**Hand-over: KF40 bulkhead clamp kit**

The customer builds stainless vacuum chambers and mounts gauges and valves straight on the wall, where a welded stub would take too much room. They need a clamp kit that holds one KF40 flange against the flat wall. The gauge or valve is already on its line, so nothing can be passed over the far end. Some ports face downwards.

**Fixed by the port and flange**
- Port: six blind M5 holes on a 62 mm circle, evenly spaced, tapped 10 mm deep.
- Flange to ISO 2861: rim 55 mm across and 3 mm thick at its lightly broken edge, back sloping at 15°, tube 44.5 mm.
- Their centring ring keeps wall and flange 3.9 mm apart, metal to metal. Its O-ring is 5 to 5.33 mm thick and takes about 1,500 N to close. The flange must come right down on the metal.

**Targets**
- When fitted, it goes in a pocket of the heating jacket, 85 mm across and 18 mm deep from the wall.
- The chamber lid is counterbalanced: 85 g at most for the whole kit.
- Fitters use one tool, a 4 mm hexagon key preset to 2 N m. The clamp must take that at every refit, about once a month.
- Vacuum of 1e-7 mbar, backfill to 2.5 bar absolute, bake at 150 °C.
- The joint must pass a helium leak test at 1e-8 mbar l/s, with the tracer gas able to reach the seal from outside.
- Cleanroom use: wiped with isopropanol, with no coating that can flake.

Volume is 2,000 kits a year. This is a mid-priced catalogue item: cost matters, but a clamp that bends or leaks costs the customer more. Processes and suppliers are open.

# The design

**What the key does to the clamp**

1. **The key sets the load, not the vacuum.** At 2 N m and a nut factor of 0.2, an M5 screw pulls 2,000 / (0.2 × 5) = 2,000 N, so six pull 12,000 N. The O-ring needs 1,500 N. Backfill adds at most 0.15 MPa × 2,376 mm² (the whole 55 mm rim) = 356 N. The preload is more than six times their sum, so I size the clamp for the key.

**Getting round a flange that is already on its line**

2. **Two half rings, three screws each.** A one-piece ring with a lip small enough to hold the 55 mm rim cannot pass over that rim. Six separate claws could go on from the side. But a claw as wide as an 11 mm washer, with a 2.9 mm lip, would see 2,000 × 2.1 × 6 / (11 × 2.9²) = 272 MPa in bending. The alloy yields at about 300 MPa at 150 °C, only a tenth more, and the stress peak in the lip's fillet would go past that. Wider claws become a ring in six pieces, all to be held up at a downward port. Two halves spread the load and leave one piece for each hand.

3. **No hinge or cross screw.** Ears at the split would have to hold an M5 head, at least 8.3 mm across. The pocket leaves (85 − 74.6) / 2 = 5.2 mm. The wall already holds the halves in place, so they stay separate and alike. A 2 mm gap keeps them from butting and lets helium reach the seal.

**Pressing on the flange and not on the wall**

4. **A recess 6.6 mm deep.** With the flange down on the centring ring, its rim stands 3.9 + 3 = 6.9 mm off the wall. The clamp's 15° cone meets the rim's edge 6.65 mm from its own wall face, so 0.25 mm stays open under the clamp. A 7 mm recess would let the clamp land first and leave the flange loose. The metal stop sets the O-ring's squeeze: 1.1 / 5 = 22% to 1.43 / 5.33 = 27%.

5. **A 55.4 mm seat and 5.3 mm holes.** The screws let a half move 0.15 mm; the seat has 0.2 mm round the rim. At these sizes the half therefore does not jam on the rim before its screws go in. Pushed fully outwards, it still has 0.2 mm to the wall.

6. **A 47 mm lip bore.** It covers (55 − 47) / 2 = 4 mm of the flange's back and clears the tube by 1.25 mm.

7. **Outward push.** The cone turns each half's 6,000 N into about 6,000 × 0.27 × 2/π = 1,000 N sideways. Friction under three washers holds about 900 N at a coefficient of 0.15, and friction on the cone helps. If a half does slip, the shanks stop it after 0.15 mm.

**A thin lip within 85 g**

8. **Aluminium 2024-T851, bare.** The two halves hold 18.5 cm³: 52 g in aluminium, 147 g in steel. Steel alone would break the limit. The cheaper 6061-T6 would save 1.5 g, but it yields at 240 MPa cold and a fifth lower at 150 °C: 240 × 0.8 = 192 MPa, less than even my low estimate for the lip's fillet. Bare metal has nothing to flake.

9. **9.5 mm thick, so the lip is 2.9 mm at its root.** With the load at mid-lip, 2.1 mm from the root, and 85 mm of arc, bending is 6,000 × 2.1 × 6 / (85 × 2.9²) = 106 MPa. The least yield is 400 MPa cold and about 300 MPa at 150 °C. An 8.5 mm ring would reach 246 MPa on the same sum and about twice that in its fillet, past yield. A 10.5 mm ring would be stronger, but then a 16 mm screw enters the wall by only 4.45 mm, and 20 mm screws bring the kit to about 87 g, past the limit.

10. **The average is not the worst place.** The three screws pull at a mean 20.7 mm from the flange's axis, measured square to the split; an evenly loaded lip would push back at 16.7 mm. Pressure therefore gathers near the middle hole. I estimate 200 to 245 MPa in the root's fillet, depending on friction, still to be tested. The 0.4 mm radius eases that corner, and the flange's broken edge clears it.

11. **Outside diameter 74.6 mm.** An 11 mm washer on the 62 mm circle reaches 73 mm. The flat back ends at 74.2 mm, which keeps the washer fully supported when it sits off centre.

**Screws for a shallow blind hole**

12. **M5 × 16 socket cap screws, stainless, with washers.** They fit the 4 mm key. They enter the wall by 16 − 0.8 − 9.5 − 0.25 = 5.45 mm, including a 0.6 mm tip chamfer. On the thickest O-ring, before tightening, they still reach in 4.0 mm, so all six start by hand. The washer gives well over twice the head's own bearing area on the aluminium. The heads stand on a plain back, as the pocket is deep enough without counterbores. Stainless threads can gall in the stainless wall at monthly refits. That stays open: a cleanroom grease or a gall-resistant screw alloy must be chosen, and its nut factor measured.

**Making 2,000 pairs**

A die-casting tool would have only 4,000 halves a year to pay for it, and the seat and cone would still want turning. I turn whole rings and cut each into a pair.

- Turn from round bar: face, drill out the middle, turn the outside, then bore seat, cone and lip bore in one grip, and part off. Both working surfaces open to one side. The lip ends in a land, not a knife edge.
- Turn over and mill the back: face it, break its edges by 0.2 mm, drill six holes, and slot to half depth with a 2 mm end mill.
- Turn over again: deburr the holes and slot through.
- Tumble, wash, dry at once and bag in pairs. Every hole goes through, so there is no blind pocket to keep media.

Only 0.65 mm of metal stands between hole and seat, so the drill needs a true start. Edge breaks there are 0.1 mm, which leaves a 0.45 mm land.

Bought: six screws and six M5 washers, 5.3 × 11 × 0.8 mm, per kit.

**Fitting at the port**

1. Clean both sealing faces; set the centring ring, O-ring and flange on the port.
2. Bring the halves in from opposite sides, recesses towards the wall, gaps equal. At a downward port, start the first half's screws, with their washers, before bringing in the second.
3. Put a washer on each screw and start all six by hand.
4. Tighten crosswise in small steps to 2 N m.
5. Pump down and test with helium, then close the jacket.

**Check against the brief**

| Target | Verdict |
|---|---|
| Fits port and flange, goes on from the side | Met: six holes on 62 mm, two separate halves |
| Flange down on the metal | Met by size, with 0.2 mm left at the worst hole play; tilt under load, estimated at 0.1 mm, to be tested; the other 0.1 mm must cover the tolerances of recess and rim, still to be set |
| Pocket 85 × 18 mm | Met: 74.9 mm with play, 15.6 mm over the heads |
| Kit 85 g | Met: 77 g |
| One 4 mm key | Met |
| 2 N m at every refit | Not shown yet: the fillet holds on the estimate, at most 245 MPa against 400 cold, but the web at the middle hole has to be worked out; repeated refits to be tested |
| 1e-7 mbar to 2.5 bar absolute | Force met, more than six times the need; tightness to be tested |
| 150 °C bake | Fit met: the bolt circle outgrows a steel wall by 0.03 mm in radius; strength not shown, as 200 to 245 MPa against 300 leaves out creep, the web and a lower nut factor; repeated bakes to be tested |
| Helium test | Access met through two 2 mm gaps; leak rate to be tested |
| Cleanroom | Coating met: bare metal, none to flake; corrosion open |
| Mid-priced | Not costed: bar, machining and bought parts to be priced |

The weak spot is torque. At 150 °C the yield of 2024-T851 is about a quarter lower than cold: 400 × 0.75 = 300 MPa, which is 22% above my high estimate for the fillet. A pull of 2 × 300 / 245 = 2.4 N m would use that up. So would a nut factor of 0.2 × 245 / 300 = 0.16, which greased threads can reach. The thin web beside each half's middle hole has no sum of its own and may still take a slight local set; the standard flange and bolt circle leave little room for it. Web and creep must both be worked out; if either fails, the first change is a 10 mm ring, at about 80 g and with 4.95 mm of screw in the wall. Before release, sample clamps must come through repeated refits and bakes at the full 2 N m. The alloy costs more than 6061-T6 and corrodes more easily when bare. I must ask the customer how damp the clamps get, and whether anodising would be allowed if loose oxide forms.

design.py (build123d, millimetres) builds the pieces and their assembly, and ends with product, the parts list, where each made piece names the folder of its shop programs. Its other words: bodies: what moves as one, the first standing still; joints: a tree, each at 0 in the pose drawn; after: joints that move first; loose: taken away before the rest moves; order: each copy with the way it comes from, and how far; show: about six seconds of the product at work; stands: false if it is held, hung or bolted down; beside: lies by the product; hosted: borne by the machine named in part_of; part_of: the larger machine; yearly: how many are made in a year; spec: the ratings, loads, sizes and flows of such a product; turn: leaves its place by turning.

FILE: design.py
"""KF40 bulkhead clamp kit: two half rings that screw a KF flange to a chamber wall."""
from math import atan, cos, degrees, radians, tan

from build123d import *


# Half ring
OUTSIDE_D = 74.6
THICK = 9.5
SEAT_D = 55.4  # takes the 55 rim of a KF40 flange, ISO 2861
SEAT_DEPTH = 6.6  # less than rim 3 + centring web 3.9, so the lip bears before the wall face
CONE_ANGLE = 15  # back of a KF flange, ISO 2861
BORE_D = 47  # clears the 44.5 tube of a KF40 flange
ROOT_R = 0.4  # eases the lip's root; the flange's broken edge clears it
EDGE_BREAK = 0.2  # outer rim; also on the rims and holes of the plain, flat back
DEBURR = 0.1  # seat and holes in the wall face, so that a flat land stays between them
SPLIT_GAP = 2  # between the halves when fitted
BOLT_CIRCLE = 62  # KF40 port in a flat wall: six M5 holes, tapped 10 deep
BOLTS = 6
HOLE_D = 5.3  # clears M5, ISO 273 fine
LIP_ROOT = THICK - SEAT_DEPTH
LIP_TIP = LIP_ROOT - (SEAT_D - BORE_D) / 2 * tan(radians(CONE_ANGLE))

# Socket cap screw M5 x 16, ISO 4762, A2-70
SCREW_D = 5  # threaded up to the head, drawn plain
SCREW_LENGTH = 16  # 5.4 enters the wall
TIP_CHAMFER = 0.6
HEAD_D = 8.3  # the slimmest head that the standard allows
HEAD_HEIGHT = 5
HEAD_R = 0.5
SOCKET_AF = 4
SOCKET_MOUTH = 4.8
SOCKET_DEPTH = 2.8
KNURLS = 40
KNURL_DEPTH = 0.15
KNURL_FROM = 1.2  # a plain band lies next to the bearing face

# Flat washer for M5
WASHER_D = 11
WASHER_BORE = 5.3
WASHER_THICK = 0.8
WASHER_R = 0.2  # the punch rounds one side

# Fitting
TORQUE = 2000  # N mm on each screw: 106 MPa of bending at the lip's root, up to 245 in its fillet
NUT_FACTOR = 0.2
LIP_LOAD = BOLTS / 2 * TORQUE / (NUT_FACTOR * SCREW_D)  # N: a lip carries its screws' whole preload
OPENING = 25  # the lips then pass a flange's rim
LIFT = 55  # of the halves off the bench, to a port overhead
WASHER_ROOM = 8  # under the halves, where a washer is brought to its hole
SCREW_ROOM = 30  # and where a screw is turned upright

# The kit laid out on the bench, wall faces up
HALF_SHIFT = 3.9
HALF_SPLAY = 1.2
RIGHT_PLACE = Location((HALF_SHIFT, 0, 0), (0, 0, HALF_SPLAY))
LEFT_PLACE = Location((-HALF_SHIFT, 0, 0), (0, 0, 180 - HALF_SPLAY))
HAND_ROOM = 15
WASHER_PLACES = [(-9.5, 16.8), (-18.6, 10.3), (-9.6, 3.8), (-21.8, -0.4), (-7.6, -7.1), (-18, -10.9)]
SCREW_PLACES = [(7.5, 16.8, 29), (15.1, 12.9, 23), (15.4, 4.6, 12),  # x, y, heading
                (15, -3.6, 0), (14.6, -11.7, -12), (7.7, -17.4, -8.5)]


def make_half_ring():
    """Back on z = 0, wall face up, the flange's axis along z."""
    with BuildPart() as half:
        with BuildSketch(Plane.XZ) as section:
            Polygon((BORE_D / 2, 0), (OUTSIDE_D / 2, 0), (OUTSIDE_D / 2, THICK), (SEAT_D / 2, THICK),
                    (SEAT_D / 2, LIP_ROOT), (BORE_D / 2, LIP_TIP), align=None)
            fillet(section.vertices().sort_by_distance((SEAT_D / 2, LIP_ROOT))[0], ROOT_R)
            back, *_, wall_face = section.vertices().group_by(Axis.Y)
            seat_mouth, outer_rim = wall_face.sort_by(Axis.X)
            chamfer([*back, outer_rim], EDGE_BREAK)
            chamfer(section.vertices().sort_by_distance(seat_mouth)[0], DEBURR)
        revolve(axis=Axis.Z)
        with Locations((0, 0, THICK)), PolarLocations(BOLT_CIRCLE / 2, BOLTS):
            CounterSinkHole(HOLE_D / 2, HOLE_D / 2 + DEBURR, counter_sink_angle=90)
        with Locations(Rot(X=180)), PolarLocations(BOLT_CIRCLE / 2, BOLTS):
            CounterSinkHole(HOLE_D / 2, HOLE_D / 2 + EDGE_BREAK, counter_sink_angle=90)
        split(bisect_by=Plane.YZ.offset(SPLIT_GAP / 2))
    return half.part


def make_screw():
    """Bearing face on z = 0, shank down."""
    with BuildPart() as screw:
        with BuildSketch():
            Circle(HEAD_D / 2)
        extrude(amount=HEAD_HEIGHT)
        fillet(screw.edges().filter_by(GeomType.CIRCLE), HEAD_R)
        with BuildSketch(Plane.XY.offset(KNURL_FROM)):
            with PolarLocations(HEAD_D / 2, KNURLS):
                RegularPolygon(KNURL_DEPTH, 4)
        extrude(amount=HEAD_HEIGHT, mode=Mode.SUBTRACT)
        with BuildSketch(Plane.XY.offset(HEAD_HEIGHT)):
            RegularPolygon(SOCKET_AF / 2, 6, major_radius=False)
        extrude(amount=-SOCKET_DEPTH, mode=Mode.SUBTRACT)
        with Locations((0, 0, HEAD_HEIGHT)):
            CounterSinkHole(SOCKET_AF / 4, SOCKET_MOUTH / 2, SOCKET_DEPTH, counter_sink_angle=120)
        with BuildSketch():
            Circle(SCREW_D / 2)
        extrude(amount=-SCREW_LENGTH)
        chamfer(screw.edges().sort_by(Axis.Z)[0], TIP_CHAMFER)
    return screw.part


def make_washer():
    with BuildPart() as washer:
        with BuildSketch():
            Circle(WASHER_D / 2)
            Circle(WASHER_BORE / 2, mode=Mode.SUBTRACT)
        extrude(amount=WASHER_THICK)
        fillet(washer.edges().group_by(Axis.Z)[-1], WASHER_R)
    return washer.part


def lying(x, y, heading):
    """A screw on its side rests on the rim of its head and on its last thread."""
    lean = atan((HEAD_D - SCREW_D) / 2 / (SCREW_LENGTH - TIP_CHAMFER + HEAD_R))
    height = (HEAD_D / 2 - HEAD_R * tan(lean)) * cos(lean)
    return Pos(x, y, height) * Rot(Z=heading) * Rot(Y=90 - degrees(lean))


if __name__ == "__main__":
    half_ring, screw, washer = make_half_ring(), make_screw(), make_washer()
    assembly = Compound(children=[
        RIGHT_PLACE * half_ring,  # Half ring-1
        LEFT_PLACE * half_ring,  # Half ring-2
        *[Pos(x, y) * washer for x, y in WASHER_PLACES],  # Washer
        *[lying(*place) * screw for place in SCREW_PLACES],  # Screw
    ])

HALVES = ["Half ring-1", "Half ring-2"]
WASHERS = [f"Washer-{n + 1}" for n in range(BOLTS)]
SCREWS = [f"Screw-{n + 1}" for n in range(BOLTS)]
HOLES = [(RIGHT_PLACE * hole).position for hole in PolarLocations(BOLT_CIRCLE / 2, BOLTS)]
LIP_MIDDLE = Pos((SEAT_D + BORE_D) / 4, 0, (LIP_ROOT + LIP_TIP) / 2)
LIFTED = {f"{copy}.slide": LIFT for copy in WASHERS + SCREWS}


def by_hand(copy, start, end, about, angle):
    """A loose piece's way from start to end: along the bolt holes, and one swing."""
    chord = end - start
    pivot = start + (chord + about.cross(chord) / tan(radians(angle / 2))) / 2
    return {"name": copy, "type": "turn-slide", "on": HALVES[0], "moves": copy,
            "at": list(pivot), "axis": [0, 0, -1], "about": list(about),
            "range": {"slide": [0, LIFT], "turn": sorted([0, angle])},
            "loose": True, "after": {f"{copy}.slide": SCREW_ROOM}}


def fitting():
    """Joints and moves that bring a washer under each hole and push a screw up through both."""
    joints, moves = [], []
    for hole, washer, spot, screw, place in zip(HOLES, WASHERS, WASHER_PLACES, SCREWS, SCREW_PLACES):
        lies, seat = Plane(lying(*place)), hole - (0, 0, WASHER_THICK)
        head_down = Vector(0, 0, -1)
        about = (head_down - lies.z_dir).cross(seat - lies.origin).normalized()
        angle = about.cross(lies.z_dir).get_signed_angle(about.cross(head_down), about)
        joints += [by_hand(washer, Vector(spot), hole, head_down, 180),
                   by_hand(screw, lies.origin, seat, about, angle)]
        moves += [{f"{washer}.slide": WASHER_ROOM, f"{screw}.slide": SCREW_ROOM},
                  {f"{washer}.turn": 180, f"{screw}.turn": angle},
                  {f"{washer}.slide": WASHER_THICK, f"{screw}.slide": 0}]
    return joints, moves


FITTING_JOINTS, FITTING_MOVES = fitting()

product = {
    "name": "KF40 bulkhead split clamp",
    "yearly": 2000,
    "part_of": "vacuum chamber",
    "stands": False,  # held up to the port, then bolted to it
    "pieces": {
        "Half ring": {"folder": "half_ring", "material": "aluminium 2024-T851", "finish": "aluminium"},
        "Screw": {"bought": "ISO4762 M5x16", "material": "stainless steel 304", "finish": "stainless", "hosted": True},
        "Washer": {"bought": "flat washer M5, 5.3 x 11 x 0.8",
                   "material": "stainless steel 304", "finish": "stainless", "grams": 0.5},
    },
    "bodies": {copy: [copy] for copy in HALVES + WASHERS + SCREWS},
    # Free moves by hand, with no guide or stop between the pieces
    "joints": [
        *FITTING_JOINTS,
        {"name": "open", "type": "turn-slide", "on": HALVES[0], "moves": HALVES[1],
         "at": [-HALF_SHIFT, 0, 0], "axis": [-1, 0, 0], "about": [0, 0, 1],
         "range": {"slide": [-2 * HALF_SHIFT, OPENING], "turn": [0, 2 * HALF_SPLAY]},
         "loose": True, "after": LIFTED},
    ],
    "beside": WASHERS + SCREWS,
    "order": [
        {"put": ["Half ring-1"]},
        {"put": ["Half ring-2"], "from": [-1, 0, 0], "travel": OPENING},
        *[{"put": [copy], "from": [0, 0, 1], "travel": HAND_ROOM} for copy in WASHERS + SCREWS],
    ],
    # The halves are lifted, open to pass a flange's rim and close round it; then the six screws go in.
    "show": [
        {"move": LIFTED, "seconds": 0.7},
        {"move": {"open.slide": OPENING, "open.turn": 2 * HALF_SPLAY}, "seconds": 0.5},
        {"move": {"open.slide": -2 * HALF_SHIFT}, "seconds": 0.8},
        *[{"move": move, "seconds": 0.25} for move in FITTING_MOVES],
    ],
    "spec": {
        # A bulkhead clamp has only one of a KF clamp's two flanks, and bolts to a KF40 port
        "mates": [*[[half, face] for half in HALVES for face in ("KF40 clamp", f"PCD {BOLT_CIRCLE}")],
                  *[[screw, f"M{SCREW_D}"] for screw in SCREWS]],
        "loads": [{"on": half, "newtons": LIP_LOAD, "way": [0, 0, -1], "at": list((place * LIP_MIDDLE).position)}
                  for half, place in zip(HALVES, (RIGHT_PLACE, LEFT_PLACE))],
        # Pressures are the fitted joint's; temperatures are the clamp's, and an FKM seal ends at -10 C.
        "mbar": 1e-7, "bar": 2.5, "bake_c": 150, "range_c": [-196, 150], "grams": 77,
    },
}
